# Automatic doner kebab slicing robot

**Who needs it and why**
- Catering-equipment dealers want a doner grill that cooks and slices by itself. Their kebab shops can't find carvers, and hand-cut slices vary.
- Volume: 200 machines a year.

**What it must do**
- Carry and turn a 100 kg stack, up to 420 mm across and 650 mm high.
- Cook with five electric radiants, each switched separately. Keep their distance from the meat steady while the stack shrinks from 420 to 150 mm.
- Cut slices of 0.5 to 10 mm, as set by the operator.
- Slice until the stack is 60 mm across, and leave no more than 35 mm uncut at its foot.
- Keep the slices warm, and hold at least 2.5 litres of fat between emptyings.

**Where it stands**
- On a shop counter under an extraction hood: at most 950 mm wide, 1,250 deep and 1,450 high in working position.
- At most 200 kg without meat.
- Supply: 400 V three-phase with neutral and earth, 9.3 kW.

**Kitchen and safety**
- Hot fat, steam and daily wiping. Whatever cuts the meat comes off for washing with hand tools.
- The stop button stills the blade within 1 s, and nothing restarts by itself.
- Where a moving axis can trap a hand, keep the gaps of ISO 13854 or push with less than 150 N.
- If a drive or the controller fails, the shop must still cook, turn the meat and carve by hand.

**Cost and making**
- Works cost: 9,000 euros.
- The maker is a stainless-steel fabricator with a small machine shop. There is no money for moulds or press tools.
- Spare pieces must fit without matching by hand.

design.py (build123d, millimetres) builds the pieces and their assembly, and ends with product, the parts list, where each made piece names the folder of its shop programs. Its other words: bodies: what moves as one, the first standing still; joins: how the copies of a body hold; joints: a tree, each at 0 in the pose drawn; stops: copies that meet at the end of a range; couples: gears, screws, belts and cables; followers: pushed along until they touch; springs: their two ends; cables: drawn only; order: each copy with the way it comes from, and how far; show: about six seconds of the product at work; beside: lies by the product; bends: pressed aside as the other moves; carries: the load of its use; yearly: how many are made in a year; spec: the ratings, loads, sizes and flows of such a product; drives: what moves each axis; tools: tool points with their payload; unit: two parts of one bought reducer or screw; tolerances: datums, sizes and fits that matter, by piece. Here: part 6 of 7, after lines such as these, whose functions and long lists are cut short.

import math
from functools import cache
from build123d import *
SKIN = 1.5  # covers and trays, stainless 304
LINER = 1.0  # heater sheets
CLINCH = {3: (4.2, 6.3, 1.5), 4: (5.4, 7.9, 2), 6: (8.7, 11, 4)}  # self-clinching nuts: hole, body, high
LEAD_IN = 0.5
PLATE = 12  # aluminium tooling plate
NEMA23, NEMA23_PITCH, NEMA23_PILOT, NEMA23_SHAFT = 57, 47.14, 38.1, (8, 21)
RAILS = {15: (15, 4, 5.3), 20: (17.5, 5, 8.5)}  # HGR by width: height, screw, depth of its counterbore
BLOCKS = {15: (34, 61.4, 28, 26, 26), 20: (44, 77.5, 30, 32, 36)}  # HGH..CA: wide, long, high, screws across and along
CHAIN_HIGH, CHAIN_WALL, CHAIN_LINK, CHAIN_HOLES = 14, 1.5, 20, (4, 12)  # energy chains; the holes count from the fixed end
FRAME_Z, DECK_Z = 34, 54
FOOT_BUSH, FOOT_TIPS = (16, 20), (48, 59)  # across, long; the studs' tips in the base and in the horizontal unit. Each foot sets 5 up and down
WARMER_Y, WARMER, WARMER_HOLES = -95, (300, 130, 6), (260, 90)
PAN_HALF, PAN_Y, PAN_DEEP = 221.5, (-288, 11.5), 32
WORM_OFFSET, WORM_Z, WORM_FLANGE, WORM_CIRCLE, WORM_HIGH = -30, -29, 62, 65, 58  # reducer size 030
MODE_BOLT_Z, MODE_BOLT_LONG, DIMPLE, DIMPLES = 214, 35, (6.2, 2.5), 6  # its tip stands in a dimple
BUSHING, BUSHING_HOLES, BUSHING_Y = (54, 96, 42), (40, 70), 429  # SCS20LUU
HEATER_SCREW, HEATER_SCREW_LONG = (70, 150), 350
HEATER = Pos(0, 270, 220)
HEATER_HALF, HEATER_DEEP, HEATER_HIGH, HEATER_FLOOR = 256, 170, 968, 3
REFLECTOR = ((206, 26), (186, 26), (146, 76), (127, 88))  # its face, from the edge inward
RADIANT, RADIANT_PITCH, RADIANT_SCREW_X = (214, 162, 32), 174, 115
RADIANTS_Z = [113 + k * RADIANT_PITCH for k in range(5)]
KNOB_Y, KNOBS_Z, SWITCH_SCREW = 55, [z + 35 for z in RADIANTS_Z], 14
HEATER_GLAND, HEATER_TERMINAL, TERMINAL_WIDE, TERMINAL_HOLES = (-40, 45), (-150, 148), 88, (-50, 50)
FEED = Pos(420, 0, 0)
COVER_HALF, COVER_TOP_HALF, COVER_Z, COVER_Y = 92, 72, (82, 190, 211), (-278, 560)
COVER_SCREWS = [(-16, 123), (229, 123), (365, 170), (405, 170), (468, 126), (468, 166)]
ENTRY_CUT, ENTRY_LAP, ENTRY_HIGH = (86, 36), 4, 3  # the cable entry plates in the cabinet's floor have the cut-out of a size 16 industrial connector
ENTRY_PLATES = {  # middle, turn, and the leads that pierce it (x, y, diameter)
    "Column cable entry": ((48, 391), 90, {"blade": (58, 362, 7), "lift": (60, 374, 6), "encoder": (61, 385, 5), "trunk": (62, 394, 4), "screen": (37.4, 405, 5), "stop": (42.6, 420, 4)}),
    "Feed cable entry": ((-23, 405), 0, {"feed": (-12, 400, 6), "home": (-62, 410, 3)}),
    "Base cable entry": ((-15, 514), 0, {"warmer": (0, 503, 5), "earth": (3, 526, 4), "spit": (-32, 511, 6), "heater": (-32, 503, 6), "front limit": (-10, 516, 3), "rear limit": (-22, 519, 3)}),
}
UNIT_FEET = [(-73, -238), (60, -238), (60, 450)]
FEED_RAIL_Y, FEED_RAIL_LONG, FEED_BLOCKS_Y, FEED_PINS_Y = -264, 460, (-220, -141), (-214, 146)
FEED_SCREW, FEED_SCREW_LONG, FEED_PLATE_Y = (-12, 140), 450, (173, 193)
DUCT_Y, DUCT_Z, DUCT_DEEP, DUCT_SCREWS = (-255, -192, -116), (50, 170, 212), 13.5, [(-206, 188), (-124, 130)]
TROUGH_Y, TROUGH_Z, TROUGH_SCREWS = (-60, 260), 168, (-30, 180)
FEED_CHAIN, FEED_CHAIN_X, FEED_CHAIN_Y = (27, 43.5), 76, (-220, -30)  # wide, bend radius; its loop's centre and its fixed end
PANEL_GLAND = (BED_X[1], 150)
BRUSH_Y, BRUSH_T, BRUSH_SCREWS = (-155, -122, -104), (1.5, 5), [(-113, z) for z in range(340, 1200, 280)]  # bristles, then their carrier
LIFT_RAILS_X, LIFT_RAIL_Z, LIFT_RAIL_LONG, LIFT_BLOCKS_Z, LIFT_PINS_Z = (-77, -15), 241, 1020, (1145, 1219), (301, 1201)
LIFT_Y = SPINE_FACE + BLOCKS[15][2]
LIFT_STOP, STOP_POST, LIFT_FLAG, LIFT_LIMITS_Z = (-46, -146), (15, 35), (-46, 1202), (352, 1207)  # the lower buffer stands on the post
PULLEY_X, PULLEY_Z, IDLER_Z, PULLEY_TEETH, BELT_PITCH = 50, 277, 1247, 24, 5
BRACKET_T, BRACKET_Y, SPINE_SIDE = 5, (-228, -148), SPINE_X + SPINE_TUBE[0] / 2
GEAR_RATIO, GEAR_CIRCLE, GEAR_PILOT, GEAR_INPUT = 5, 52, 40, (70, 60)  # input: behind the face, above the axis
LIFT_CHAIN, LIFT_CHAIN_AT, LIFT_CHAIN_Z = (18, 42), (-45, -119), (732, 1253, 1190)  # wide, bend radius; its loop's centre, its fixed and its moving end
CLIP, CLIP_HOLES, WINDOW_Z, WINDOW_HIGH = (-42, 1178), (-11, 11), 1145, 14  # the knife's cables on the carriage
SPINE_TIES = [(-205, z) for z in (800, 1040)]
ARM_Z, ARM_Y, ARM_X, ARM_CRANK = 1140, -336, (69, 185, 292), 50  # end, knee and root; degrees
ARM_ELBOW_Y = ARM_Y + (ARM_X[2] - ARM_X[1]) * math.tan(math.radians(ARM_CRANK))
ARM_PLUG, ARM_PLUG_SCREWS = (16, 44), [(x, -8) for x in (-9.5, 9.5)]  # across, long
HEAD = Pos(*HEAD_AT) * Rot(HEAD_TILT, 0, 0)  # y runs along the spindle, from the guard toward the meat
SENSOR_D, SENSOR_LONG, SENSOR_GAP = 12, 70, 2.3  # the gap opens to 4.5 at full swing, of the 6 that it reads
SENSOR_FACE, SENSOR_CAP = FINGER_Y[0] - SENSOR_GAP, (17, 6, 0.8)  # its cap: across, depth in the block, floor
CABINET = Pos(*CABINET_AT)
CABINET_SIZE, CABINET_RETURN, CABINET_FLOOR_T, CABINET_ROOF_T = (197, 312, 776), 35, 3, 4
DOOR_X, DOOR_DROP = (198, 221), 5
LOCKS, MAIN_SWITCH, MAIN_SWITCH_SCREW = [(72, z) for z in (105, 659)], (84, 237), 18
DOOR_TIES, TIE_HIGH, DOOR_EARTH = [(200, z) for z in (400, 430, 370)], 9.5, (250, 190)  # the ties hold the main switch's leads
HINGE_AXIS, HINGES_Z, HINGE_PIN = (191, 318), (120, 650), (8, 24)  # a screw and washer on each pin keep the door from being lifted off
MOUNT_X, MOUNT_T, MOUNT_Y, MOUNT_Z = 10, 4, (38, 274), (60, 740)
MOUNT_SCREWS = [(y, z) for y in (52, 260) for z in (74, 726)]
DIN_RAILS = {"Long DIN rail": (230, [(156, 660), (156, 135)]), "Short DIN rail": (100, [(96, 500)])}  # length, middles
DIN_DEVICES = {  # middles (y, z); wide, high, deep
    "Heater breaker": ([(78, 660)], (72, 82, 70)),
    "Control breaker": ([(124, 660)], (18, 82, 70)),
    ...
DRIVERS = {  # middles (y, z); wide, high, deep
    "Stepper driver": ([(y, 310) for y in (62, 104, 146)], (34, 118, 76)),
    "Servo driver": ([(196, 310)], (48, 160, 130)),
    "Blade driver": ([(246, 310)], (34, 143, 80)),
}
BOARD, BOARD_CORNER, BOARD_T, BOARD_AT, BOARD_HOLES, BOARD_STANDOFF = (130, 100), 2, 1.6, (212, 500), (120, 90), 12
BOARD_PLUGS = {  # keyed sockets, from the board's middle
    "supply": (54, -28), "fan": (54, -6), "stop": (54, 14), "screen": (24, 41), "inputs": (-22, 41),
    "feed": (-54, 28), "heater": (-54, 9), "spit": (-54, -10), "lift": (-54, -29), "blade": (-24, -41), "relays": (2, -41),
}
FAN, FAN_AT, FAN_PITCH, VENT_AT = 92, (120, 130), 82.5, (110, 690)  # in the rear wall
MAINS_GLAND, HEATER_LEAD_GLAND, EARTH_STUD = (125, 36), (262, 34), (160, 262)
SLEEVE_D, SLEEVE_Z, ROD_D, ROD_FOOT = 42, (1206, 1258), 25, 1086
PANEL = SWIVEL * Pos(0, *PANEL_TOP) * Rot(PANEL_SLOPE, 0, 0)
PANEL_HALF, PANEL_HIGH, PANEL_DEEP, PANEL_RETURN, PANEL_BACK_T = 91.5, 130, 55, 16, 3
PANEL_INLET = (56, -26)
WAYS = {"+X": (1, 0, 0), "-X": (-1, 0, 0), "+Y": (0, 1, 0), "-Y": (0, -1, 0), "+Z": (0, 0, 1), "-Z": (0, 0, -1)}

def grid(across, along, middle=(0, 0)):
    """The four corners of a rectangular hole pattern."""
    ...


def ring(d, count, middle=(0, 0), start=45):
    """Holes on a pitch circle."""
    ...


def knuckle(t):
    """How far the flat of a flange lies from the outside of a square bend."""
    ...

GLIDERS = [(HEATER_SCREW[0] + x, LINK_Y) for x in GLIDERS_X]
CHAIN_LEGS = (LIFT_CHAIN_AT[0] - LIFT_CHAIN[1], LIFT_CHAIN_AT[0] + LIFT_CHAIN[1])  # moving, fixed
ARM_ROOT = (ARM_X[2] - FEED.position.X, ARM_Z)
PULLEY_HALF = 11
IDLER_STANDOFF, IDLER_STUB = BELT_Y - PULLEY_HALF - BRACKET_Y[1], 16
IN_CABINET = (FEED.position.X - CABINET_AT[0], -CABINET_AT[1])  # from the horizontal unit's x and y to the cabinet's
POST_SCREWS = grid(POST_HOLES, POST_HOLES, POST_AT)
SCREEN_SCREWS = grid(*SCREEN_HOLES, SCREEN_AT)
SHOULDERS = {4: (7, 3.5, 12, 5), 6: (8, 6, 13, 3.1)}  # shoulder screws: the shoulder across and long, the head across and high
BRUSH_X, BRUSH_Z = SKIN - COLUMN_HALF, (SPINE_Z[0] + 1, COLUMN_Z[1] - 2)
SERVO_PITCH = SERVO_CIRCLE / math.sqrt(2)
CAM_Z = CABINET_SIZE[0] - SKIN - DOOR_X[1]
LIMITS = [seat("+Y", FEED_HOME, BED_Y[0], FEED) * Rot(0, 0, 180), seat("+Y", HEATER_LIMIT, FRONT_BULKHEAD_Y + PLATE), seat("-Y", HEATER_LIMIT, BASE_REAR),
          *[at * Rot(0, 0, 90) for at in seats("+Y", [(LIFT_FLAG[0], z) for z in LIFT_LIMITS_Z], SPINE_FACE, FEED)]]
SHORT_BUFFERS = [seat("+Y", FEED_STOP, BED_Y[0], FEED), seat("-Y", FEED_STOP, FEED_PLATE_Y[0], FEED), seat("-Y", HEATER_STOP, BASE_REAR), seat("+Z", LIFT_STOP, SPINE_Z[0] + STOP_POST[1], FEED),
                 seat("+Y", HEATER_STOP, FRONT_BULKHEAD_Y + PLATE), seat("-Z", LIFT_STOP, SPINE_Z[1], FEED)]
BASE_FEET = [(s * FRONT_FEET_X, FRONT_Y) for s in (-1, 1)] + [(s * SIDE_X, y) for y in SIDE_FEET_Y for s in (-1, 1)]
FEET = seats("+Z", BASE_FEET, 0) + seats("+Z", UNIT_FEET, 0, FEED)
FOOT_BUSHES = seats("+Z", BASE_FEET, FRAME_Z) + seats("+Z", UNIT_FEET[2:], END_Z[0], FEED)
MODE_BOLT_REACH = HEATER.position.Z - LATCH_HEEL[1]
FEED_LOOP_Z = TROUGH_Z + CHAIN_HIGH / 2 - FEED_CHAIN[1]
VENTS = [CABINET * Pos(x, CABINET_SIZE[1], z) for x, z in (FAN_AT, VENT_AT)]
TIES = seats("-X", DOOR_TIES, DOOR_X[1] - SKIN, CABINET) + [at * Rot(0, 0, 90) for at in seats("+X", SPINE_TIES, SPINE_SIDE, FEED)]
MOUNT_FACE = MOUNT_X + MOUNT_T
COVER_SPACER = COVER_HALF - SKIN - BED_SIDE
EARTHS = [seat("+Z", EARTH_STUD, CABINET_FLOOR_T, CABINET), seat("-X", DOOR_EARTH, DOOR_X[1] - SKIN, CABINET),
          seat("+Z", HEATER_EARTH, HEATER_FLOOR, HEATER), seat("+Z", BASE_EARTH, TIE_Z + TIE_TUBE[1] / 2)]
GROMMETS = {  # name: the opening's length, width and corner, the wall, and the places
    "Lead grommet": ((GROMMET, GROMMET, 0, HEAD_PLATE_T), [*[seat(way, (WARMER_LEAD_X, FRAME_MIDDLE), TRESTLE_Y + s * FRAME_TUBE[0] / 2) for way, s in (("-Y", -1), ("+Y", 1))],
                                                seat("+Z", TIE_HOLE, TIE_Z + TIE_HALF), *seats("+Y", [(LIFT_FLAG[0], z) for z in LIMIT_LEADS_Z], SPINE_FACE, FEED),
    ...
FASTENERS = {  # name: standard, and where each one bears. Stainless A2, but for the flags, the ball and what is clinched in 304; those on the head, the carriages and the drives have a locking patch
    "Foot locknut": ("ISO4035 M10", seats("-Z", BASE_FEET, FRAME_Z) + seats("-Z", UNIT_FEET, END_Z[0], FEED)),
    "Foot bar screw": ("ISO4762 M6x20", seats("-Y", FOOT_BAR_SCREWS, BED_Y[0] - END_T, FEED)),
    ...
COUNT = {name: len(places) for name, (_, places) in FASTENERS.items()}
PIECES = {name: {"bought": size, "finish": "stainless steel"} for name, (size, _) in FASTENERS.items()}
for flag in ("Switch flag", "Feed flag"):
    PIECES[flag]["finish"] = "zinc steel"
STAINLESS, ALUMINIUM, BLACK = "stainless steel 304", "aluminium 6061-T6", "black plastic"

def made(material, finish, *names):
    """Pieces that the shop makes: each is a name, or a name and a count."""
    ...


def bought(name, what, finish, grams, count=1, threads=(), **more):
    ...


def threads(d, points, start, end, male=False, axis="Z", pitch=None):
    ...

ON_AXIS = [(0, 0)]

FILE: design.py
made(STAINLESS, "brushed stainless steel",
     "Front tube", ("Side tube", 2), "Cross tube", "Rear tie", "Warmer tray", "Deck", "Pan", "Pan fascia", ("Pan runner", 2), ("Pan spout", 2), "Pan strainer",
     "Fat drawer", "Drawer lid", ("Drawer guide", 2), "Drip tray", "Tray collar", ("Tray guide", 2), "Tray rest",
     "Drive beam", "Beam cap", "Beam floor", "Spit housing", "Spit shaft", "Hub", "Hub plate", "Spit", "Meat plate", "Middle meat plate", "Wide meat plate",
     "Heater yoke", ("Yoke flag", 2), "Heater latch", "Latch lug", "Mode tab", "Heater floor", "Heater left side", "Heater right side", "Reflector", "Radiant trim",
     "Heater hood", "Heater roof", "Heater back", ("Heater foot", 2), ("Heat wing", 2), "Left bed tube", "Right bed tube", "Front end plate", "Foot bar", "Rear end plate",
     "Saddle left side", "Saddle right side", "Cable duct", "Cable trough", "Feed cover", "Feed hatch", "Feed cap", "Feed tail cap", "Column foot", "Spine", "Spine head", "Gearbox bracket",
     "Idler bracket", "Column cover", "Column cap", "Column back", "Slot lip", "Slot hood", "Slot cup", "Arm flange", "Arm root", "Arm diagonal",
     "Arm front", "Arm end", "Head cradle", "Spindle", "Inner spacer", "Outer spacer", "Blade cap", "Blade guard", "Slice gauge", ("Gauge cheek", 2), "Head cover", "Head floor", "Splash shield",
     "Cabinet shell", "Cabinet floor", "Cabinet roof", "Cabinet door", "Door frame", ("Vent hood", 2), "Post foot", "Holder post", "Holder beam", "Holder arm", "Holder sleeve",
     "Holder knob", "Panel arm", "Panel stand", "Panel back", "Panel box")
made(ALUMINIUM, "anodised aluminium", ("Motor block", 2), ("Bearing cup", 2), "Front bulkhead", "Rear bulkhead", "Heater link", ("Cabinet bearer", 2),
     "Feed bearing plate", "Feed carriage", "Nut block", "Saddle top", "Lift carriage", "Belt block", "Head block")
made("hardened shaft steel", "chrome", ("Guide shaft", 2))
made("stainless steel 420", "polished stainless steel", "Blade")
made("stainless steel 420", "stainless steel", "Idler axle", "Holder rod")
made("stainless steel 430", "brushed stainless steel", "Gauge finger")
made("aluminium 5052-H32", "aluminium", "Mounting plate")
made("FR4", "green plastic", "Controller board")
made(STAINLESS, "stainless steel", "Gauge spring")
PIECES["Holder rod"]["threads"] = threads(10, ON_AXIS, SLEEVE_Z[1] - ROD_FOOT + 3, SLEEVE_Z[1] - ROD_FOOT + 18, male=True)
PIECES["Idler axle"]["threads"] = threads(10, ON_AXIS, -3, -IDLER_STUB, male=True)
PIECES["Holder knob"]["threads"] = threads(10, ON_AXIS, 0, 21)

FOOT, STEPPER = "levelling foot M10, 50 mm polyamide pad", "closed-loop stepper motor NEMA 23, 2 N m, 4 A, with encoder"
WORM_REDUCER, GEAR = "worm reducer NMRV030, 50:1, low backlash, with input clamp and food-grade oil", "right-angle planetary gearbox 60 mm, 5:1, with input clamp"
SERVO_MOTOR, KNIFE = "servo motor 60 mm, 48 V 400 W, 1.27 N m, with encoder and 24 V holding brake", "brushless motor 57 mm, 48 V 180 W, 4000 rpm, with Hall sensors, IP65"
FIXED_PAIR, IDLER_UNIT = "angular contact ball bearing pair 7001 DB", "idler pulley HTD 5M, 24 teeth, with two ball bearings"
HEAT_SWITCH, LOCK = "rotary heat switch 230 V 16 A, T150, with detents", "quarter-turn lock with a key-locked star knob and friction seal, IP65"
ISOLATOR, HINGE, E_STOP = "main switch off-hand-auto, 400 V 25 A, 4 poles and 4 auxiliary contacts, with detents and terminal shrouds, IP65 front", "weld-on hinge 54 mm, stainless, with a tapped 8 mm pin", "emergency stop button 22 mm, latching, twist to release"
bought("Screen standoff", "weld bush M3 x 6.5, stainless", "stainless steel", 1, len(SCREEN_SCREWS), threads(3, ON_AXIS, 0, 6.5), material=STAINLESS)
bought("Earth stud", "weld stud M6 x 12, stainless", "stainless steel", 3, len(EARTHS), threads(6, ON_AXIS, 0.8, 12, male=True), material=STAINLESS)
bought("Flush rivet nut", "blind rivet nut M6 with a small countersunk head, stainless", "stainless steel", 3, COUNT["Flush rivet nut"], threads(6, ON_AXIS, 0, -11))
PIECES["Weld nut"]["material"] = STAINLESS
# What is clinched in 304 sheet (to 90 HRB) is harder than the sheet.
for name, d, grams in (("Trough nut", 3, 0.3), ("Hatch nut", 3, 0.3), ("Panel nut", 3, 0.3), ("Head nut", 4, 0.7), ("Post nut", 6, 2.5)):
    bought(name, f"self-clinching nut M{d} for stainless sheet, type SP, precipitation-hardened stainless A286", "stainless steel", grams, COUNT[name], threads(d, ON_AXIS, -0.9, CLINCH[d][2]))
bought("Plate standoff", "self-clinching standoff M6 x 10 for stainless sheet, hardened 400-series stainless", "stainless steel", 2.5, len(MOUNT_SCREWS), threads(6, ON_AXIS, 0, MOUNT_X))
for name, size, grams in (("Blade pin", "5 x 8", 1), ("Thin blade pin", "3 x 8", 0.4), ("Spring pilot", "8 x 10", 4), ("Panel stop pin", "8 x 10", 4)):
    bought(name, f"grooved pin ISO 8740, {size}, stainless", "stainless steel", grams)
bought("Idler washer", "large washer ISO 7093, 5.3 x 15 x 1.2", "stainless steel", 1.5)
bought("Post washer", "extra large washer ISO 7094, 6.6 x 22 x 2", "stainless steel", 5, len(POST_SCREWS))
for name, d, long, grams in (("Gauge screw", 4, 8, 6), ("Latch pivot", 6, 13, 7)):
    shoulder, step = SHOULDERS[d][:2]
    bought(name, f"slotted shoulder screw M{d}, shoulder {shoulder} x {step}, stainless", "stainless steel", grams, COUNT[name], threads(d, ON_AXIS, -step, -long, male=True))
bought("Panel slip washer", "polyamide washer 8.4 x 30 x 1.6", "white plastic", 1, material="PA6")
for name, ((long, wide, _, _), places) in GROMMETS.items():  # their inner lips, which snap through, are left off.
    what = f"grommet for a {wide} mm hole" if long == wide else f"grommet strip round an opening of {long} x {wide}"
    bought(name, what, "black rubber", math.ceil((long + wide) / 50), len(places), material="rubber EPDM")
for name in ENTRY_PLATES:
    bought(name, f"snap-in membrane cable entry plate for a cut-out of {ENTRY_CUT[0]} x {ENTRY_CUT[1]}, IP65", "grey rubber", 25, material="TPE")
bought("Heating plate", "heating plate 230 V 300 W in a sealed aluminium case, IP65, with thermostat, thermal fuse and earthed lead", "aluminium", 520, threads=threads(4, grid(*WARMER_HOLES), 0, WARMER[2] - 1))
bought("Tube plug", "ribbed tube plug 40 x 20", "grey plastic", 6, 4)
bought("Tie plug", "ribbed tube plug 40 x 40", "grey plastic", 11, 2)
bought("Foot bush", "threaded weld sleeve M10, 16 x 20, stainless", "stainless steel", 20, len(FOOT_BUSHES), threads(10, ON_AXIS, 0, FOOT_BUSH[1]), material=STAINLESS)
bought("Foot pad", FOOT, BLACK, 25, len(FEET))
for name, tip, count in zip(("Foot stud", "Long foot stud"), FOOT_TIPS, (len(BASE_FEET), len(UNIT_FEET))):
    bought(name, FOOT, "stainless steel", round(0.6 * tip), count, threads(10, ON_AXIS, 24, tip, male=True))
bought("Meat", "stack of doner meat", "#b0603e plastic", 20000, prop=True)
for ring_name in ("outer", "inner"):
    for name, number, count in (("End", "6000", 2), ("Spindle", "6002", 2)):
        PIECES[f"{name} bearing {ring_name}"], COUNT[f"{name} bearing {ring_name}"] = {"bought": f"BEARING {number}"}, count
    bought(f"Fixed bearing {ring_name}", FIXED_PAIR, "steel", 21, 2)
    bought(f"Spit bearing {ring_name}", "double-row angular contact ball bearing 3005-2RS, 25 x 47 x 16", "steel", 52)
bought("Spit seal", "radial lip seal 30 x 47 x 7, FKM", "brown rubber", 9, material="rubber FKM")
bought("Spindle seal", "radial lip seal 20 x 32 x 7, FKM", "brown rubber", 5, material="rubber FKM")
bought("Spindle circlip", "circlip DIN 471, 15 x 1, stainless", "stainless steel", 1, flexible=True)
bought("Spit key", "parallel key DIN 6885 A, 5 x 5 x 40", "steel", 8)
bought("Worm reducer", WORM_REDUCER, "#4a6fa5 paint", 800, threads=threads(6, ring(WORM_CIRCLE, 4), 0, -13)
       + threads(5, grid(NEMA23_PITCH, NEMA23_PITCH, (WORM_OFFSET, WORM_Z)), WORM_FLANGE, WORM_FLANGE - 8, axis="Y"))
bought("Worm", WORM_REDUCER, "steel", 110)
bought("Worm wheel", WORM_REDUCER, "bronze", 290)
bought("Stepper", STEPPER, "black paint", 950, 3)
bought("Stepper rotor", STEPPER, "steel", 300, 3)
bought("Bearing locknut", "bearing locknut M12 x 1", "blackened steel", 11, 2, threads(12, ON_AXIS, 0, 8, pitch=1))
bought("Coupling", "friction slip coupling 25 x 30, adjustable from 0.05 to 0.5 N m, with flexible centre and clamp hubs, bores 8 and 10", "aluminium", 45, 2)
for axis, long in (("Feed", FEED_SCREW_LONG), ("Heater", HEATER_SCREW_LONG)):
    bought(f"{axis} ball screw", f"ball screw SFU1605 x {long + 49}, ends machined", "steel", round(1.45 * long + 35), threads=threads(12, ON_AXIS, 16, 25, male=True, pitch=1))
    bought(f"{axis} ball nut", f"ball screw SFU1605 x {long + 49}, ends machined", "steel", 190)
bought("Limit switch", "inductive switch 18 x 18 x 36, top sensing, 24 V PNP, 5 mm", "#e0a010 plastic", 25, len(LIMITS))
bought("Short buffer", "rubber buffer 15 x 8, M5 stud", "black rubber", 5, len(SHORT_BUFFERS), threads(5, ON_AXIS, 0, -6, male=True))
bought("Stop post", f"round spacer {STOP_POST[0]} x {STOP_POST[1]}, M5, male and female, stainless", "stainless steel", 48,
       threads=threads(5, ON_AXIS, 0, -8, male=True) + threads(5, ON_AXIS, STOP_POST[1], STOP_POST[1] - 10))

bought("Ball bushing", "linear ball bushing block SCS20LUU", "aluminium", 490, 2, threads(6, grid(*BUSHING_HOLES), 0, 12))
bought("Glider", "push-in glider 10, PEEK", "#c8b89a plastic", 1, len(GLIDERS))
bought("Heater mode bolt", f"star knob 32 with M6 x {MODE_BOLT_REACH:g} stud, phenolic", BLACK, 32, threads=threads(6, ON_AXIS, 0, -MODE_BOLT_REACH, male=True))
bought("Spit mode bolt", f"star knob 22 with M6 x {MODE_BOLT_LONG} stud, stainless", "stainless steel", 30, threads=threads(6, ON_AXIS, 0, -MODE_BOLT_LONG, male=True))
bought("Holder clamp screw", "star knob 22 with M6 x 12 stud, stainless", "stainless steel", 25, threads=threads(6, ON_AXIS, 0, -12, male=True))
bought("Radiant", "ceramic radiant heater 230 V 1700 W with mesh guard and insulated back", "#e0ae4a paint", 1100, 5, threads(4, [(-RADIANT_SCREW_X, 0), (RADIANT_SCREW_X, 0)], 0, -6), material="ceramic")
bought("Heat switch", HEAT_SWITCH, "grey plastic", 60, 5, threads(4, [(0, -SWITCH_SCREW), (0, SWITCH_SCREW)], 0, -9))
bought("Heat switch spindle", HEAT_SWITCH, "steel", 8, 5)
bought("Heat knob", "phenolic bar knob 46 for a 6 mm spindle", BLACK, 18, 5)
bought("Heater terminal", "ceramic terminal block 400 V 32 A, 8 poles", "white plastic", 150, material="ceramic")
# The cut-out's capillary, whose bulb lies behind the top radiant, is left off.
bought("Thermal cutout", "thermal cut-out 400 V 20 A, 3 poles, 245 C, manual reset", "zinc steel", 120)
for axis, size, long, kg_a_metre, block in (("Feed", 20, FEED_RAIL_LONG, 2.21, 300), ("Lift", 15, LIFT_RAIL_LONG, 1.45, 180)):
    guide = f"profile rail guide HGR{size} x {long} with two HGH{size}CA blocks"
    bought(f"{axis} rail", guide, "steel", round(kg_a_metre * long), 2)
    bought(f"{axis} block", guide, "steel", block, 4, threads(RAILS[size][1], grid(*BLOCKS[size][3:]), BLOCKS[size][2], BLOCKS[size][2] - RAILS[size][1] - 1))
for name, long, count in (("Duct spacer", DUCT_DEEP - SKIN, len(DUCT_SCREWS)), ("Cover spacer", COVER_SPACER, len(COVER_SCREWS))):
    bought(name, f"hexagon spacer M4 x {long:g}, male and female", "stainless steel", round(0.33 * long), count, threads(4, ON_AXIS, 0, -5, male=True) + threads(4, ON_AXIS, long, long - 8))
bought("Belt clamp", "clamp plate for HTD 5M belt, 15 wide", "aluminium", 38)
bought("Lift belt", "toothed belt HTD 5M, 15 wide, 2060 long, polyurethane with steel cords", "black rubber", 140, material="TPU")
bought("Gearbox", GEAR, "aluminium", 1150, threads=threads(5, ring(GEAR_CIRCLE, 4), 0, -10)
       + threads(5, grid(SERVO_PITCH, SERVO_PITCH, (0, -GEAR_INPUT[0])), GEAR_INPUT[1], GEAR_INPUT[1] - 12, axis="Y"))
bought("Gearbox input", GEAR, "steel", 190)
bought("Gearbox output", GEAR, "steel", 280)
bought("Servo", SERVO_MOTOR, "black paint", 1500)
bought("Servo rotor", SERVO_MOTOR, "steel", 400)
bought("Drive pulley", "toothed pulley HTD 5M, 24 teeth, bore 14 with keyway", "aluminium", 70, threads=threads(5, [(0, -PULLEY_HALF - 6)], 15, 9.3, axis="Y"))
bought("Idler wheel", IDLER_UNIT, "aluminium", 50)
bought("Idler bearing", IDLER_UNIT, "steel", 30)
bought("Sensor distributor", "sensor distributor M8, 4 ports, 24 V", BLACK, 50)
bought("Cable tie", "cable tie 4.8 mm on a self-adhesive base 20 x 20", BLACK, 2, len(TIES))
for axis, (wide, bend), grams in (("Feed", FEED_CHAIN, 70), ("Lift", LIFT_CHAIN, 170)):
    chain = f"energy chain {wide} x {CHAIN_HIGH}, bend radius {bend:g}, with end brackets and strain relief"
    bought(f"{axis} chain", chain, BLACK, grams, material="PA6-GF30")
    bought(f"{axis} chain bracket", chain, BLACK, 3, material="PA6-GF30")
bought("Arm plug", "hybrid connector M17, 3 + PE + 8 poles, keyed, IP67: angled flange socket and plug", "nickel", 60)
bought("Door gasket", "self-adhesive foam strip 12 x 8, closed-cell EPDM, joined to a ring", "black rubber", 30, material="foam")
bought("Hatch gasket", "self-adhesive gasket, silicone 0.5", "grey rubber", 5, material="silicone")
bought("Vent filter", "washable filter foam 68 x 23 x 15", "dark grey rubber", 1, len(VENTS), material="foam")
BRUSH = f"strip brush {BRUSH_Z[1] - BRUSH_Z[0]} long, food-grade polyamide bristles in an aluminium carrier"
bought("Slot seal", BRUSH, "grey plastic", 25, material="PA6", flexible=True)
bought("Brush carrier", BRUSH, "aluminium", 160, threads=threads(3, BRUSH_SCREWS, BRUSH_X, BRUSH_X + BRUSH_T[1], axis="X"))
bought("Cable clip", "saddle clip for two cables, 11 x 8", BLACK, 2)
bought("Arm bush", "push-in cable bush 11 x 13 x 6, silicone", "grey rubber", 1, material="silicone")
bought("Surface sensor", "inductive distance sensor M12 x 70, stainless, 24 V, 0 to 6 mm, 0 to 10 V, IP69K, to 110 C", "stainless steel", 35, threads=threads(SENSOR_D, ON_AXIS, -LEAD_IN, -SENSOR_LONG, male=True, pitch=1))
bought("Sensor nut", "thin nut M12 x 1", "stainless steel", 4, threads=threads(SENSOR_D, ON_AXIS, 0, 4, pitch=1))
bought("Sensor cap", f"protective cap {SENSOR_CAP[0]} for an M12 sensor, PTFE", "white plastic", 3, material="PTFE")
bought("Knife motor", KNIFE, "black paint", 900)
bought("Knife rotor", KNIFE, "steel", 280)
bought("Hinge pin leaf", HINGE, "stainless steel", 48, 2, threads(5, ON_AXIS, HINGE_PIN[1], HINGE_PIN[1] - 12), material=STAINLESS)
bought("Hinge socket leaf", HINGE, "stainless steel", 24, 2, material=STAINLESS)
bought("Lock housing", LOCK, "chrome", 55, 2, threads(22, ON_AXIS, 0, -18, male=True))
bought("Lock insert", LOCK, "chrome", 28, 2, threads(5, ON_AXIS, CAM_Z - 2.8, CAM_Z + 9))
bought("Lock cam", "cam 45 with lead-in ramps, for a quarter-turn lock", "zinc steel", 22, 2)
bought("Lock nut", "thin nut M22 x 1.5", "zinc steel", 10, 2, threads(22, ON_AXIS, 0, 5))
bought("Main switch", ISOLATOR, "grey plastic", 130, threads=threads(4, grid(2 * MAIN_SWITCH_SCREW, 2 * MAIN_SWITCH_SCREW), 0, -9))
bought("Main switch spindle", ISOLATOR, "steel", 10)
bought("Main switch plate", "front plate 50 x 50 for a cam switch", BLACK, 15)
bought("Main switch handle", "bar handle for a cam switch", BLACK, 12)
for name, (long, middles) in DIN_RAILS.items():
    bought(name, f"top-hat rail 35 x 7.5 x {long}", "zinc steel", round(0.33 * long), len(middles))
bought("Heater breaker", "residual-current circuit breaker 400 V, 3 poles + N, C20, 30 mA", "light grey plastic", 420)
bought("Control breaker", "residual-current circuit breaker 230 V, 1 pole + N, C6, 30 mA", "light grey plastic", 115)
bought("Contactor", "contactor 25 A, 4 poles, 24 V coil, with holding contact", "dark grey plastic", 400)
bought("Drive contactor", "contactor relay 250 V 10 A, 2 poles, 24 V coil, with mirror contact", "dark grey plastic", 130, 2)
bought("Safety relay", "safety relay 24 V, two channels, monitored reset, with instant contacts and contacts delayed by 1 s", "yellow plastic", 190)
bought("Relay module", "relay module, three relays, 24 V coils, 250 V 6 A", "green plastic", 90)
bought("Logic supply", "power supply 230 V to 24 V, 60 W", "blue plastic", 330)
bought("Drive supply", "power supply 230 V to 48 V, 480 W, 720 W peak", "aluminium", 1500)
bought("Terminal row", "row of 28 terminal blocks 4 mm2, 32 A, with earth terminals", "grey plastic", 280)
bought("Stepper driver", "closed-loop stepper driver 48 V, 7 A peak", "black paint", 280, 3)
bought("Servo driver", "servo driver 48 V, 10 A, 30 A peak, with brake output", "dark grey paint", 750)
bought("Blade driver", "brushless motor driver 48 V, 15 A peak, with brake input and chopper", "black paint", 330)
bought("Brake resistor", "brake resistor 10 ohm 50 W, in an aluminium case", "aluminium", 35)
bought("Cabinet fan", "fan 92 mm, 24 V 3 W", BLACK, 110, threads=threads(4, grid(FAN_PITCH, FAN_PITCH), 0, 12))
bought("Mains gland", "cable gland M20, nickel-plated brass", "nickel", 35, 3, threads(20, ON_AXIS, 0, -8, male=True))
bought("Mains gland nut", "gland nut M20 x 1.5", "nickel", 6, 3, threads(20, ON_AXIS, 0, 4))
bought("Panel gland", "cable gland M16, polyamide", "grey plastic", 8, 2, threads(16, ON_AXIS, 0, -8, male=True))
bought("Panel gland nut", "gland nut M16 x 1.5", "grey plastic", 2, 1, threads(16, ON_AXIS, 0, 4))
bought("Touch screen", "touch panel 4.3 inch, 24 V 5 W, RS-485", "#8f98a8 plastic", 260)
bought("Stop ring", "yellow legend ring for a stop button", "yellow plastic", 1)
bought("Stop button", E_STOP, BLACK, 14, threads=threads(22, ON_AXIS, -1, -11, male=True))
bought("Stop button head", E_STOP, "#e8574a plastic", 12)
bought("Stop button nut", "ring nut M22 x 1.5", BLACK, 2, threads=threads(22, ON_AXIS, 0, 6))
bought("Stop contacts", "contact block, three normally closed contacts, 24 V 6 A", "grey plastic", 25)


def every(*names):
    """The copies of these pieces; "Name-2" is one copy, and "Name-5..8" a run of them."""
    copies = []
    for name in names:
        piece, _, run = name.partition("-")
        first, _, last = run.partition("..")
        copies += [f"{piece}-{k}" for k in (range(int(first), int(last or first) + 1) if run else range(1, COUNT[piece] + 1))]
    return copies


def joined(kind, first, *others):
    """One copy joined to each of the others, or as many copies joined one to one."""
    a, b = every(first), every(*others)
    return [[p, q, kind] for p, q in zip(a * len(b) if len(a) == 1 else a, b, strict=True)]


def listed(names):
    return list(names) if names[0][0] == "@" else every(*names)


def way_of(frame, way):
    return [round(v, 6) for v in (frame * Pos(WAYS.get(way, way))).position - frame.position]


def put(way, travel, *names, frame=Location(), **more):
    """One step of the order; "@name" is a group that was built aside."""
    return [{"put": listed(names), "from": way_of(frame, way), "travel": travel, **more}]


def one_by_one(way, travel, *names, frame=Location()):
    return [step for name in names for step in put(way, travel, name, frame=frame)]


def along(path, *names, frame=Location()):
    """A step whose way out, from its place, is several straight moves."""
    return [{"put": listed(names), "path": [way_of(frame, move) for move in path]}]


def first(*names):
    return [{"put": listed(names)}]


def fasten(*names, then=(), **more):
    """Fasteners go in along their own axes, one step for each way; standoffs are pressed in from behind."""
    steps = []
    for name in names:
        size, places = FASTENERS[name.partition("-")[0]]
        ways = {}
        for copy in every(name):
            ways.setdefault(tuple(way_of(places[int(copy.partition("-")[2]) - 1], "-Z" if size.startswith("STANDOFF") else "+Z")), []).append(copy)
        out = float((size + "x12").split("x")[1]) + 3
        for way, copies in ways.items():
            steps.append({"put": copies, **({"path": [[out * v for v in way], *map(list, then)]} if then else {"from": list(way), "travel": out}), **more})
    return steps


def line(*names):
    """Grommets are pushed into their openings."""
    return [step for copy in every(*names) for name, _, k in [copy.partition("-")] for step in put("+Z", 9, copy, frame=GROMMETS[name][1][int(k) - 1])]


def group(name, *steps):
    return [{"group": name, "steps": [step for some in steps for step in some]}]


def motor_end(k, way):
    """The fixed bearing, coupling and motor of ball screw k."""
    return (put(way, 45, f"Fixed bearing outer-{k}", f"Fixed bearing inner-{k}") + put(way, 30, f"Bearing locknut-{k}") + put(way, 50, f"Motor block-{k}")
            + put(way, 45, f"Coupling-{k}") + put(way, 30, f"Stepper-{k}", f"Stepper rotor-{k}") + fasten(f"Motor block screw-{4 * k - 3}..{4 * k}"))


def limit_switch(k, way):
    return put(way, 30, f"Limit switch-{k}") + fasten(f"Limit switch screw-{2 * k - 1}..{2 * k}")


def feet(run, *studs):
    return fasten(f"Foot locknut-{run}") + put("-Z", 40, f"Foot pad-{run}", *studs)


def hinge(name, on, moves, place, way="+Z", **more):
    return {"name": name, "type": "hinge", "on": on, "moves": moves, "at": list(place.position), "axis": way_of(place, way), **more}


def slide(name, on, moves, place, way, span, **more):
    return {**hinge(name, on, moves, place, way, **more), "type": "slide", "range": list(span)}


ORDER = (
    # base
    first("Side tube-1") + put("-Y", 60, "Front tube") + put("+Z", 40, "Cross tube") + put("+X", 60, "Side tube-2") + put("+Z", 60, "Rear tie") + put("+Z", 40, "Warmer tray") + put("-Z", 30, "Drawer guide") + fasten("Earth stud-4")
    + put("-Z", 30, "Foot bush-1..6") + put("-X", 20, "Tube plug-1") + put("+X", 20, "Tube plug-2") + put("+Y", 20, "Tube plug-3..4") + put("-X", 20, "Tie plug-1") + put("+X", 20, "Tie plug-2")
    + fasten("Flush rivet nut", "Earth nut-4") + line("Lead grommet-1..3", "Tie grommet") + feet("1..6", "Foot stud") + put("+Z", 30, "Heating plate") + fasten("Warmer screw") + put("+Z", 80, "Deck") + fasten("Deck screw")
    # heater slide
    + group("heater nut", first("Heater link"), put("+Z", 15, "Glider"), put("+Y", 260, "Heater ball screw", "Heater ball nut"), fasten("Ball nut screw-5..8"),
            put("+Y", 20, "End bearing outer-2", "End bearing inner-2"))
    + group("rear bulkhead", first("Rear bulkhead"), put("-Y", 20, "Bearing cup-2"), fasten("Cup screw-4..6"), put("-Y", 15, "Short buffer-3"), limit_switch(3, "-Y"))
    + group("yoke", first("Heater yoke"), put("+Z", 120, "Yoke flag"), put("+X", 20, "Latch lug"), fasten("Weld nut-1..4", then=[(0, 0, 40)]), put("+Z", 120, "Ball bushing"), fasten("Bushing screw"))
    + group("heater slide", first("Front bulkhead"), put("+Y", 15, "Short buffer-5"), limit_switch(2, "+Y"), put("+Y", 20, "Guide shaft"), fasten("Guide screw-1..2"),
            put("+Y", 430, "@heater nut"), motor_end(2, "-Y"), put("+Y", 230, "@yoke"), put("-Z", 70, "Heater latch"), fasten("Latch pivot"), put("+Y", 30, "@rear bulkhead"), fasten("Guide screw-3..4"))
    + put("+Z", 160, "@heater slide") + fasten("Trestle bolt", "Bulkhead bolt")
    # spit drive
    + group("spit gearing", first("Worm reducer", "Worm", "Worm wheel"), put("+Y", 30, "Stepper-3", "Stepper rotor-3"), fasten("Spit motor screw"))
    + group("spit shaft", first("Spit shaft"), put("+X", 10, "Spit key"))
    + group("hub", first("Hub"), put("+Z", 20, "Hub plate"), fasten("Hub screw"))
    + group("beam", first("Drive beam"), put("-Y", 20, "Beam cap"), put("+Z", 20, "Tray rest"), put("+Z", 20, "Spit housing"), fasten("Housing flange screw"), put("+Z", 30, "Spit bearing outer", "Spit bearing inner"),
            put("+Z", 20, "Spit seal"), put("+Z", 90, "@spit shaft"), put("-Z", 90, "@spit gearing"), fasten("Housing screw"), put("+Z", 30, "@hub"))
    + put("+Z", 120, "@beam") + fasten("Beam screw") + along([(0, 0, -22), (0, -250, 0)], "Beam floor") + fasten("Beam floor screw")
    # heater
    + group("heater", first("Heater floor"), fasten("Earth stud-3", "Earth nut-3"), put("-Z", 60, "Heater foot"), put("-Z", 60, "Mode tab"), put("+Z", 30, "Reflector"), put("-X", 90, "Heater left side"), put("+X", 90, "Heater right side"),
            put("-Y", 90, "Heater hood"), put("+Z", 30, "Heater roof"), put("+Y", 110, "Radiant"), fasten("Radiant screw"), put("-Y", 90, "Radiant trim"), fasten("Trim screw"),
            along([(20, 0, 0), (0, 70, 0), (25, 0, 0), (0, 90, 0)], "Heat switch", "Heat switch spindle"), fasten("Heat switch screw"), put("-X", 25, "Heat knob"),
            put("+Y", 50, "Heater terminal"), along([(0, 0, 30), (25, 0, 0), (0, 90, 0)], "Thermal cutout"), fasten("Terminal screw"), put("-Y", 30, "Wing wave washer"), put("-Y", 40, "Heat wing"),
            fasten("Lower wing pin", "Wing dome nut"), put("-Y", 30, "Wing pin nut"), fasten("Upper wing pin"),
            group("heater back", first("Heater back"), put("+Y", 15, "Mains gland-3"), put("-Y", 15, "Mains gland nut-3")), put("+Y", 30, "@heater back"), fasten("Heater back screw"))
    + put("+Z", 80, "@heater") + fasten("Heater bolt") + put("+Z", 70, "Heater mode bolt")
    # horizontal unit
    + group("feed screw", first("Feed ball screw", "Feed ball nut"), put("-Y", 130, "Nut block"), fasten("Ball nut screw-1..4", "Feed flag nut", "Feed flag"), put("-Y", 20, "End bearing outer-1", "End bearing inner-1"),
            put("+Y", 70, "Feed bearing plate"), put("-Y", 15, "Short buffer-2"), motor_end(1, "+Y"))
    + group("feed carriage", first("Feed carriage"), put("+Z", 20, "Feed block"), fasten("Feed block screw"), put("+Z", 40, "Feed chain bracket"), fasten("Chain screw-3..4"))
    + group("trough", first("Cable trough"), fasten("Trough nut"), put("+X", 40, "Feed chain"), fasten("Chain screw-1..2"))
    + group("horizontal unit", first("Front end plate"), one_by_one("+Y", 70, "Left bed tube", "Right bed tube"), put("+Y", 70, "Rear end plate"), fasten("Weld nut-5..6", then=[(0, -60, 0), (0, 0, -60)]), put("-Z", 30, "Foot bush-7"), line("Bed grommet"),
            put("+Y", 20, "Bearing cup-1"), fasten("Cup screw-1..3"), put("+Y", 15, "Short buffer-1"), limit_switch(1, "+Y"),
            put("-Z", 80, "Rail pin-1..4"), put("-Z", 90, "Feed rail"), fasten("Feed rail screw"), put("-Z", 30, "Foot bar"), fasten("Foot bar screw"), feet("7..9", "Long foot stud"), along([(0, 480, 0), (0, 0, -120)], "@feed carriage"),
            along([(0, 20, 0), (0, 0, 160)], "@feed screw"), fasten("Bearing plate screw", "Nut block screw"),
            put("+Z", 30, "Cabinet bearer"), fasten("Bearer screw"), put("+X", 40, "@trough"), fasten("Trough screw"), put("+X", 15, "Cover spacer"))
    + put("-Y", 60, "@horizontal unit") + put("+Y", 60, "Unit bolt")
    + group("feed cover", first("Feed cover"), fasten("Hatch nut"), put("-Y", 20, "Feed cap"), put("+Y", 40, "Feed tail cap"), fasten("Tail cap screw"))
    + put("+Z", 170, "@feed cover") + fasten("Feed cap screw", "Feed cover screw") + put("-Y", 15, "Panel gland-1")
    + one_by_one("+Z", 20, "Hatch gasket", "Feed hatch") + fasten("Hatch screw")
    + put("-X", 12, "Saddle left side") + put("+X", 20, "Saddle right side") + put("+Z", 30, "Saddle top") + fasten("Saddle dowel", "Saddle screw", "Column dowel")
    + put("+X", 15, "Duct spacer") + put("+X", 30, "Cable duct") + fasten("Duct screw")
    # column
    + group("lift carriage", first("Lift carriage"), fasten("Flag washer", "Switch flag-1"), put("+Y", 50, "Belt block"), fasten("Belt block screw"), put("+Y", 20, "Cable clip"), fasten("Clip screw"),
            put("+Y", 20, "Lift chain bracket"), fasten("Chain screw-7..8"), put("-Y", 20, "Arm plug"), fasten("Plug screw"))
    + group("column", first("Column foot"), put("+Z", 30, "Spine"), put("+Z", 50, "Spine head"), line("Lead grommet-4..7"), put("+Y", 20, "Rail pin-5..8"),
            along([(0, 20, 0), (-130, 0, 0)], "Lift rail", "Lift block"), fasten("Lift rail screw-1..12", "Lift rail screw-18..29"),
            fasten("Lift rail screw-13..17", "Lift rail screw-30..34", aside={copy: [0, 0, -300] for copy in every("Lift block")}), limit_switch(4, "+Y"), limit_switch(5, "+Y"),
            one_by_one("+Z", 15, "Stop post", "Short buffer-4"), put("-Z", 15, "Short buffer-6"), along([(0, 5, 0), (0, 0, -60), (0, 110, 0)], "@lift carriage"), fasten("Lift block screw"), put("+Y", 60, "Lift chain"), fasten("Chain screw-5..6"),
            put("+X", 110, "Gearbox bracket"), fasten("Gearbox bracket screw"), put("-Y", 130, "Gearbox", "Gearbox input", "Gearbox output"), fasten("Gearbox screw"),
            put("+Z", 40, "Servo", "Servo rotor"), fasten("Servo screw", then=[(0, 0, 150), (80, 0, 0)]), put("+Y", 60, "Drive pulley"), fasten("Pulley set screw"),
            group("idler", first("Idler bracket"), put("+Y", 30, "Idler axle"), put("-Y", 70, "Idler nut"), put("+Y", 30, "Idler bearing", "Idler wheel"), fasten("Idler washer", "Idler screw")),
            put("+X", 80, "@idler"), fasten("Idler bracket screw", "Tension screw"),
            [{"put": every("Lift belt"), "in_place": "threaded"}], along([(5, 0, 0), (0, 60, 0)], "Belt clamp"), fasten("Belt clamp screw"),
            put("+X", 40, "Sensor distributor"), fasten("Distributor screw"), put("+X", 90, "Cable tie-4..5"))
    + put("+Z", 30, "@column") + fasten("Column bolt")
    + group("column cover", first("Column cover"), put("+Z", 20, "Column cap")) + along([(0, 0, 30), (0, -200, 0)], "@column cover") + fasten("Column cover screw")
    + group("column back", first("Column back"), one_by_one("-Y", 70, "Slot lip", "Slot hood", "Slot cup"), put("-Y", 70, "Slot seal", "Brush carrier"), fasten("Brush screw"))
    + put("+Y", 90, "@column back") + fasten("Column back screw", "Column cap screw")
    # cabinet
    + group("electrics", first("Mounting plate"), fasten("Board standoff"), put("+X", 20, *DIN_RAILS), fasten("DIN rail screw"), put("+X", 20, *DIN_DEVICES), put("+X", 20, *DRIVERS, "Brake resistor"),
            fasten("Driver screw"), put("+X", 20, "Controller board"), fasten("Board screw"))
    + group("cabinet", first("Cabinet floor"), fasten("Earth stud-1", "Earth nut-1"), put("+Z", 40, "Cabinet shell"), group("roof", first("Cabinet roof"), fasten("Post nut")), put("+Z", 40, "@roof"), put("+Y", 20, "Hinge pin leaf"),
            put("+X", 30, "Door frame"), put("+Y", 30, "Vent hood"), fasten("Plate standoff"), put("+Y", 15, "Mains gland-1"), along([(0, -70, 0), (0, 0, 30), (110, 0, 0)], "Mains gland nut-1"),
            put("-X", 15, "Mains gland-2"), along([(15, 0, 0), (0, -40, 40), (200, 0, 0)], "Mains gland nut-2"), along([(0, -60, 0), (150, 0, 0)], "Cabinet fan"), fasten("Fan screw"),
            put("-Z", 20, "Vent filter"))
    + put("+Z", 30, "@cabinet") + fasten("Cabinet bolt", then=[(0, 10, 40), (180, 0, 0)])
    + along([(0, 0, 45), (200, 0, 0)], "Feed cable entry", "Column cable entry") + along([(0, 0, 90), (0, -40, 0), (200, 0, 0)], "Base cable entry") + put("+X", 230, "@electrics") + fasten("Plate screw")
    + group("door", first("Cabinet door"), put("+Y", 20, "Hinge socket leaf"), fasten("Earth stud-2", "Earth nut-2", then=[(-20, 0, 0)]), put("+X", 40, "Lock housing", "Lock insert"), put("-X", 35, "Lock nut"), put("-X", 15, "Lock cam"), fasten("Cam screw"),
            put("-X", 40, "Main switch", "Main switch spindle"), put("+X", 35, "Main switch plate"), fasten("Main switch screw"), put("+X", 25, "Main switch handle"), put("-X", 40, "Cable tie-1..3"), put("-X", 60, "Door gasket"))
    + along([(0, 0, 25), (0, 12, 0), (120, 0, 0)], "@door") + fasten("Hinge washer", "Hinge screw")
    # arm and head
    + group("spindle", first("Spindle"), fasten("Blade pin", "Thin blade pin"))
    + group("guard", first("Blade guard"), fasten("Head nut-1..4")) + group("head floor", first("Head floor"), fasten("Head nut-5..8")) + group("gauge", first("Slice gauge"), put("-Y", 40, "Gauge cheek"), put("-Y", 30, "Gauge finger", frame=HEAD), put("-Y", 20, "Spring pilot", frame=HEAD))
    + group("head", first("Head block"), put("+Y", 45, "Spindle bearing outer-1", "Spindle bearing inner-1", frame=HEAD), put("+Y", 35, "Inner spacer", "Outer spacer", frame=HEAD),
            put("+Y", 30, "Spindle bearing outer-2", "Spindle bearing inner-2", frame=HEAD), one_by_one("+Y", 20, "Spindle seal", "Sensor cap", frame=HEAD),
            put("+Y", 90, "@spindle", frame=HEAD), put("-Y", 30, "Spindle circlip", frame=HEAD), one_by_one("-Y", 70, "Surface sensor", "Sensor nut", frame=HEAD),
            put("-Y", 30, "Knife motor", "Knife rotor", frame=HEAD), fasten("Knife motor screw"),
            put("+Z", 50, "Spindle set screw", frame=HEAD), put("-Y", 130, "Head cover", frame=HEAD), put("-Z", 40, "@head floor", frame=HEAD), fasten("Head cover screw"))
    + group("arm", first("Arm flange"), one_by_one("-Y", 60, "Arm root", "Arm diagonal"), one_by_one("-X", 60, "Arm front", "Arm end", "Head cradle"), put("-X", 30, "Arm bush"),
            put("+Z", 60, "@head", frame=HEAD), fasten("Cradle screw"), put("-X", 30, "Splash shield"), fasten("Shield bolt"))
    + put("-Y", 200, "@arm") + fasten("Arm screw")
    + along([(0, 9.5, 0), (0, 0, 90)], "@guard", frame=HEAD) + fasten("Guard screw") + one_by_one("+Y", 40, "Gauge spring", "@gauge", frame=HEAD) + fasten("Gauge screw") + one_by_one("+Y", 30, "Blade", "Blade cap", frame=HEAD) + fasten("Blade screw")
    # panel
    + put("-Y", 30, "Panel arm") + fasten("Panel arm bolt", "Panel stop pin")
    + group("panel back", first("Panel stand"), put("+Z", 20, "Panel back", frame=PANEL), put("-Z", 15, "Panel gland-2", frame=PANEL), put("+Z", 15, "Panel gland nut", frame=PANEL))
    + group("panel box", first("Panel box"), along([(0, 0, 4), (20, 0, 0), (0, 0, -20)], "Panel nut-1..2", frame=PANEL), along([(0, 0, 4), (-20, 0, 0), (0, 0, -20)], "Panel nut-3..4", frame=PANEL),
            fasten("Screen standoff"), put("-Z", 70, "Touch screen", frame=PANEL), fasten("Screen screw"), put("+Z", 10, "Stop ring", frame=PANEL),
            put("+Z", 30, "Stop button", "Stop button head", frame=PANEL),
            along([(0, 0, -20), (-8, 0, 0), (0, 0, -40)], "Stop button nut", frame=PANEL), along([(0, 0, -9), (-8, 0, 0), (0, 0, -50)], "Stop contacts", frame=PANEL))
    + group("panel", first("@panel back"), put("+Z", 30, "@panel box", frame=PANEL), fasten("Panel screw"))
    + fasten("Panel slip washer") + put("+Z", 30, "@panel") + fasten("Panel pivot bolt", "Panel wave washer", "Panel pivot nut")
    # trays, spit and holder
    + group("pan", first("Pan"), put("-Z", 90, "Pan fascia"), put("-Z", 50, "Pan runner", "Pan spout"), put("+Z", 40, "Pan strainer"))
    + [along([(0, -14, 0), (0, 0, 14), (0, -320, 0)], "@pan")[0] | {"turn": {"at": [0, PAN_Y[1] - knuckle(SKIN), DECK_Z], "axis": [-1, 0, 0], "angle": 3.5}}]
    + group("fat drawer", first("Fat drawer"), put("+Z", 40, "Drawer lid")) + put("-X", 450, "@fat drawer") + group("drip tray", first("Drip tray"), put("+Z", 20, "Tray collar"), put("-Z", 20, "Tray guide")) + put("+Z", 60, "@drip tray") + put("+Y", 45, "Spit mode bolt")
    + along([(0, 0, 20), (0, 450, 0)], "Wide meat plate") + along([(0, 0, 18), (0, 450, 0)], "Middle meat plate")
    + group("spit", first("Spit"), put("-Z", 70, "Meat plate"), put("-Z", 15, "Spit ball"), put("+Z", 860, "Meat")) + put("+Z", 35, "@spit")
    + group("holder arm", first("Post foot"), put("+Z", 30, "Holder post"), put("-X", 60, "Holder beam"), one_by_one("-Y", 60, "Holder arm", "Holder sleeve"))
    + put("+Z", 30, "@holder arm") + fasten("Post washer-1", "Post washer-3", then=[(0, -70, 0), (260, 0, 0)]) + fasten("Post washer-2", "Post washer-4", then=[(0, 300, 0)]) + fasten("Post screw")
    + group("holder", first("Holder rod"), put("+Z", 30, "Holder knob")) + put("+Z", 190, "@holder") + put("-X", 20, "Holder clamp screw")
)

PULLEY_TRAVEL = PULLEY_TEETH * BELT_PITCH  # mm a turn
KNOBS = range(1, len(KNOBS_Z) + 1)

# ---------------------------------------------------------------- wiring
def rounded(corners, least):
    """Points and headings along straight runs that are joined by bends; a corner's fourth number is a wider radius."""
    points = [Vector(*c[:3]) for c in corners]
    ways = [(b - a).normalized() for a, b in zip(points, points[1:])]
    through = [(points[0], ways[0])]
    for corner, given, a, b in zip(points[1:], corners[1:], ways, ways[1:]):
        half, radius = math.radians(a.get_angle(b)) / 2, (*given, least)[3]
        reach, rise = radius * math.tan(half), radius / math.cos(half) - radius
        if reach > 0.01:
            through += [(corner - a * reach, a), (corner + (b - a).normalized() * rise, (a + b).normalized()), (corner + b * reach, b)]
    through.append((points[-1], ways[-1]))
    return [here for here, before in zip(through, [None] + through) if not before or (here[0] - before[0]).length > 1]


def cable(d, *runs, finish="black rubber"):
    """Each run is a body and the corners of the cable's way on it; between two runs it hangs free.

    A hanging length is cut with the slack that its joint needs, and the loops in both energy chains roll."""
    return {"d": d, "finish": finish, "through": [[body, [round(v, 2) for v in point], [round(v, 4) for v in way]] for body, corners in runs for point, way in rounded(corners, 3.2 * d)]}


def within(frame, *corners):
    return [(*(frame * Pos(c[:3])).position, *c[3:]) for c in corners]


def pole(name, side, across=0, k=0):
    """A terminal on the upper (1) or lower (-1) shoulder of a device on a DIN rail."""
    middles, (_, high, deep) = DIN_DEVICES[name]
    return (MOUNT_FACE + 0.75 * deep, middles[k][0] + across, middles[k][1] + side * 0.39 * high)


def plug(name, k, side, down=0):
    """The signal (1) or power (-1) plug of a driver."""
    middles, (wide, high, deep) = DRIVERS[name]
    return (MOUNT_FACE + deep, middles[k][0] + wide / 2 - 9, middles[k][1] + side * high / 4 - down)


def socket(name):
    u, v = BOARD_PLUGS[name]
    return (MOUNT_X + BOARD_STANDOFF + BOARD_T, BOARD_AT[0] - v, BOARD_AT[1] + u)


def jumper(d, a, b, depth, finish="grey rubber"):
    """A lead in the cabinet, which runs at that depth in front of the devices."""
    return cable(d, ("frame", within(CABINET, a, (depth, *a[1:]), (depth, *b[1:]), b)), finish=finish)


def from_floor(end, depth, entry, level):
    """From a plug or terminal down through the cabinet's floor, at a point of the horizontal unit."""
    x, y = entry[0] + IN_CABINET[0], entry[1] + IN_CABINET[1]
    return within(CABINET, end, (depth, *end[1:]), (depth, end[1], level + 25), (x, y, level))


def from_row(way, entry):
    """From a terminal of the row, out of its underside and down through the cabinet's floor."""
    [(y, z)], (_, high, _) = DIN_DEVICES["Terminal row"]
    return within(CABINET, (36, y + way, z - high / 2), (36, y + way, 85), (entry[0] + IN_CABINET[0], entry[1] + IN_CABINET[1], 22))

def to_column(d, start, entry, lane, notch, dip, rest):
    """Over the bed onto the trough, through the feed's chain, under the cover's edge and up through the saddle."""
    bend, lying = FEED_CHAIN[1], TROUGH_Z + d / 2 + 1
    top, low, turn = FEED_LOOP_Z + bend, FEED_LOOP_Z - bend, FEED_CHAIN_Y[0] - bend
    fixed = start + within(FEED, (*entry, 200), (lane, 300, 181), (lane, TROUGH_Y[1] + 5, lying), (lane, 10, lying), (lane, -20, top), (lane, TROUGH_Y[0], top))
    return [("frame", fixed), ("column", within(FEED, (lane, -200, top), (lane, turn, top, bend), (lane, turn, low, bend), (lane, -203, low), (lane, notch, dip), (112.5, notch, dip), (112.5, notch, 165), (93, notch, 203), *rest))]


def down_the_chain(y):
    """From over the spine's head down the lift chain's fixed leg and round its loop."""
    (moving, fixed), bend = CHAIN_LEGS, LIFT_CHAIN[1]
    return [(fixed, y, OVER_IDLER), (fixed, y, LIFT_CHAIN_Z[0] - bend, bend), (moving, y, LIFT_CHAIN_Z[0] - bend, bend), (moving, y, LIFT_CHAIN_Z[0] + 10)]


def over_the_carriage(y, across, up):
    """Out of the chain's moving end, through the clip and along the tongue's window to the arm's socket."""
    x, z, back = CLIP[0] + across, WINDOW_Z + up, LIFT_Y + PLATE + 4.4
    return ("arm", within(FEED, (CHAIN_LEGS[0], y, LIFT_CHAIN_Z[2] - 20), (CHAIN_LEGS[0], y, 1222), (x, back, 1222), (x, back, z), (-72, back, z), (-94, LIFT_Y + PLATE / 2, z), (ARM_ROOT[0] + 7, LIFT_Y + PLATE / 2, z)))


def through_the_arm(up, *rest):
    """From the arm's plug to the knife head."""
    return ("arm", [(ARM_X[2], LIFT_Y - ARM_PLUG[1], WINDOW_Z + up), (ARM_X[2], ARM_ELBOW_Y, WINDOW_Z + up), (ARM_X[1], ARM_Y, WINDOW_Z + up), (140, ARM_Y, WINDOW_Z + up + 7)] + within(HEAD, *rest))


def through_tie(start, x, lane, level):
    """Down into the rear tie, and along it to the spit's side."""
    return start + [(FEED.position.X + x, lane, level), (10, lane, level)]


def heater_wires(k):
    """Live to the switch, switched live to the radiant, and its neutral: nickel wire in mica and glass braid, for 700 C."""
    x, y, top, z, r = HEATER_TERMINAL[0] - 26 + 6 * k, HEATER_TERMINAL[1], HEATER_FLOOR + 22, KNOBS_Z[k], RADIANTS_Z[k]
    switch, radiant = LINER + 34 - HEATER_HALF, REFLECTOR[-1][1] + LINER + RADIANT[2]
    return [cable(3.5, ("heater", within(HEATER, *way)), finish="white glass fibre") for way in (
        [(x, y + 6, top), (x, y + 6, z + 10), (-205, 110, z + 10), (-205, KNOB_Y + 10, z + 10), (switch, KNOB_Y + 10, z + 10)],
        [(switch, KNOB_Y + 10, z - 10), (-205, KNOB_Y + 10, z - 10), (-205, 134, z - 10), (-78, 134, r), (-78, radiant, r)],
        [(-62, radiant, r), (-62, y - 6, r), (x + 28, y - 6, r - 40), (x + 28, y - 6, top)])]


def to_panel(d, way, entry, end):
    """Through the right bed tube and both glands into the panel."""
    x, side, (u, v) = entry[0], entry[0] - PANEL_GLAND[0], PANEL_INLET
    return cable(d, ("frame", from_row(way, entry) + within(FEED, (*entry, PANEL_GLAND[1]), (x, COVER_Y[0] - 30, PANEL_GLAND[1]))),
                 ("panel", within(PANEL, (u + side, v, -PANEL_DEEP - 30), (u + side, v, -28), end)))


ENTRY = {lead: (x, y) for _, _, leads in ENTRY_PLATES.values() for lead, (x, y, _) in leads.items()}
AXES = {"feed": ("Stepper driver", 0), "heater": ("Stepper driver", 1), "spit": ("Stepper driver", 2), "lift": ("Servo driver", 0), "blade": ("Blade driver", 0)}
ON_SPINE, OVER_IDLER, LIFT_LANES = SPINE_SIDE + TIE_HIGH, IDLER_Z + 30, (LIFT_CHAIN_AT[1] - 2.5, LIFT_CHAIN_AT[1] + 3.5)
KNIFE_RUNS = to_column(7, from_floor(plug("Blade driver", 0, -1), 158, ENTRY["blade"], 70), ENTRY["blade"], 68, -137, 66,
                       [(93, -137, 640), (ON_SPINE, SPINE_TIES[0][0], 760), (ON_SPINE, SPINE_TIES[1][0], 1080), (80, -175, 1150), (80, LIFT_LANES[0], 1200), (80, LIFT_LANES[0], OVER_IDLER),
                        *down_the_chain(LIFT_LANES[0])])
ON_DOOR, SOCKET_OUT = DOOR_X[1] - SKIN - TIE_HIGH, NEMA23 / 2 + 4
HEATER_LEAD = (HEATER.position.X + HEATER_GLAND[0], HEATER.position.Z + HEATER_GLAND[1])

# Rails: 400 V 3 ph + N + PE, 20 A, from the mains lead through the main switch. Behind it lie the heater breaker (C20) and the control breaker (C6), each with a 30 mA trip.
#   230 V to the radiants, 7.4 A each, through three poles of the heater's own contactor, the thermal cut-out and one switch each; two phases carry 14.8 A, and the third 7.4 A.
#   The heater's terminal has eight poles: three phases to the cut-out, three back from it, neutral and earth.
#   Behind the control breaker: 230 V to the logic supply (24 V 2.5 A), which stays on; through both drive contactors in series to the drive supply (48 V 10 A, 15 A peak);
#   and through the fourth pole of the heater's contactor to the relay module, whose third relay lets the board switch the pan's heating plate (1.3 A).
# Modes: the main switch has three places, off, hand and auto; its auxiliary contacts have a 24 V lead of their own. Two of them, shut only in auto, lie in the safety relay's two channels.
#   So in hand both drive contactors are open, and knife, feed and lift are dead whatever the board does, while the radiants cook.
#   The heater's contactor holds itself through the stop button's third contact and the module's second relay, by which the board drops the heat when the spit stalls.
#   In hand the third auxiliary contact bridges that relay, so that the grill cooks without board or screen. The fourth is a passing contact between hand and auto, which pulls the contactor in.
# Motors: feed, heater and spit steppers (4 A, encoder cores in the same cable) on the three stepper drivers; lift servo (10 A, 30 A peak) on the
#   servo driver, with the 24 V brake output in the power cable and the encoder in its own; knife motor (15 A peak, Hall sensors) on the blade driver, through the arm's plug.
#   The board gives each driver step, direction and enable, and the blade driver its speed. What runs in the chains is chain cable, for bends of six diameters.
# Sensors: feed home and both heater limits on the board's inputs, through the terminal row. Both lift limits and the gauge's sensor go through the distributor, its trunk cable
#   and the row; the sensor has a screened lead of its own, with 24 V, 0 V and its 0 to 10 V for the board's analogue input. The screen is on RS-485, and the fan on the fan output.
#   The board stops the feed when the gauge is pressed back 10.5; at 80 mm/s the feed stands within the 2 mm that are left.
# Stop: one contact of the button drops the heater's contactor, and two go to the safety relay. Its instant contacts open the blade driver's brake input, and tell the board to halt the other axes; the driver stops
#   the blade (44 J at 1.2 N m) in 0.2 s, into the resistor. After 1 s the delayed contacts drop both drive contactors: the drives are dead, and the lift's brake closes.
#   Neither releasing the button nor the mains' return starts anything. The safety relay wants a pulse from the module's first relay, which the board gives only for a start on the screen,
#   and that pulse passes the mirror contacts of both drive contactors, so that a welded pole bars it. The heat comes back only when the main switch is turned.
# Earth: cabinet, door, heater and base each have a welded stud with a wire of its own. Column, head and panel carry 48 V at most.
CABLES = [
    cable(12, ("frame", within(CABINET, (MAINS_GLAND[0], CABINET_SIZE[1] + 25, MAINS_GLAND[1]), (MAINS_GLAND[0], 226, MAINS_GLAND[1]), (MAINS_GLAND[0], 222, 114), (48.5, 222, 114)))),
    cable(4, ("frame", within(CABINET, pole("Terminal row", -1, 78), (70, 234, 115.5), (EARTH_STUD[0], 234, 115.5), (*EARTH_STUD, 55), (*EARTH_STUD, CABINET_FLOOR_T + 12))), finish="yellow rubber"),
    cable(4, ("frame", within(CABINET, pole("Terminal row", -1, 70), (70, 226, 115.5), (70, 226, 88), (172, 268, 88), (172, 268, 110))),
          ("door", within(CABINET, (188, DOOR_EARTH[0], DOOR_EARTH[1] - 16), (188, *DOOR_EARTH), (DOOR_X[1] - SKIN - 12, *DOOR_EARTH))), finish="yellow rubber"),
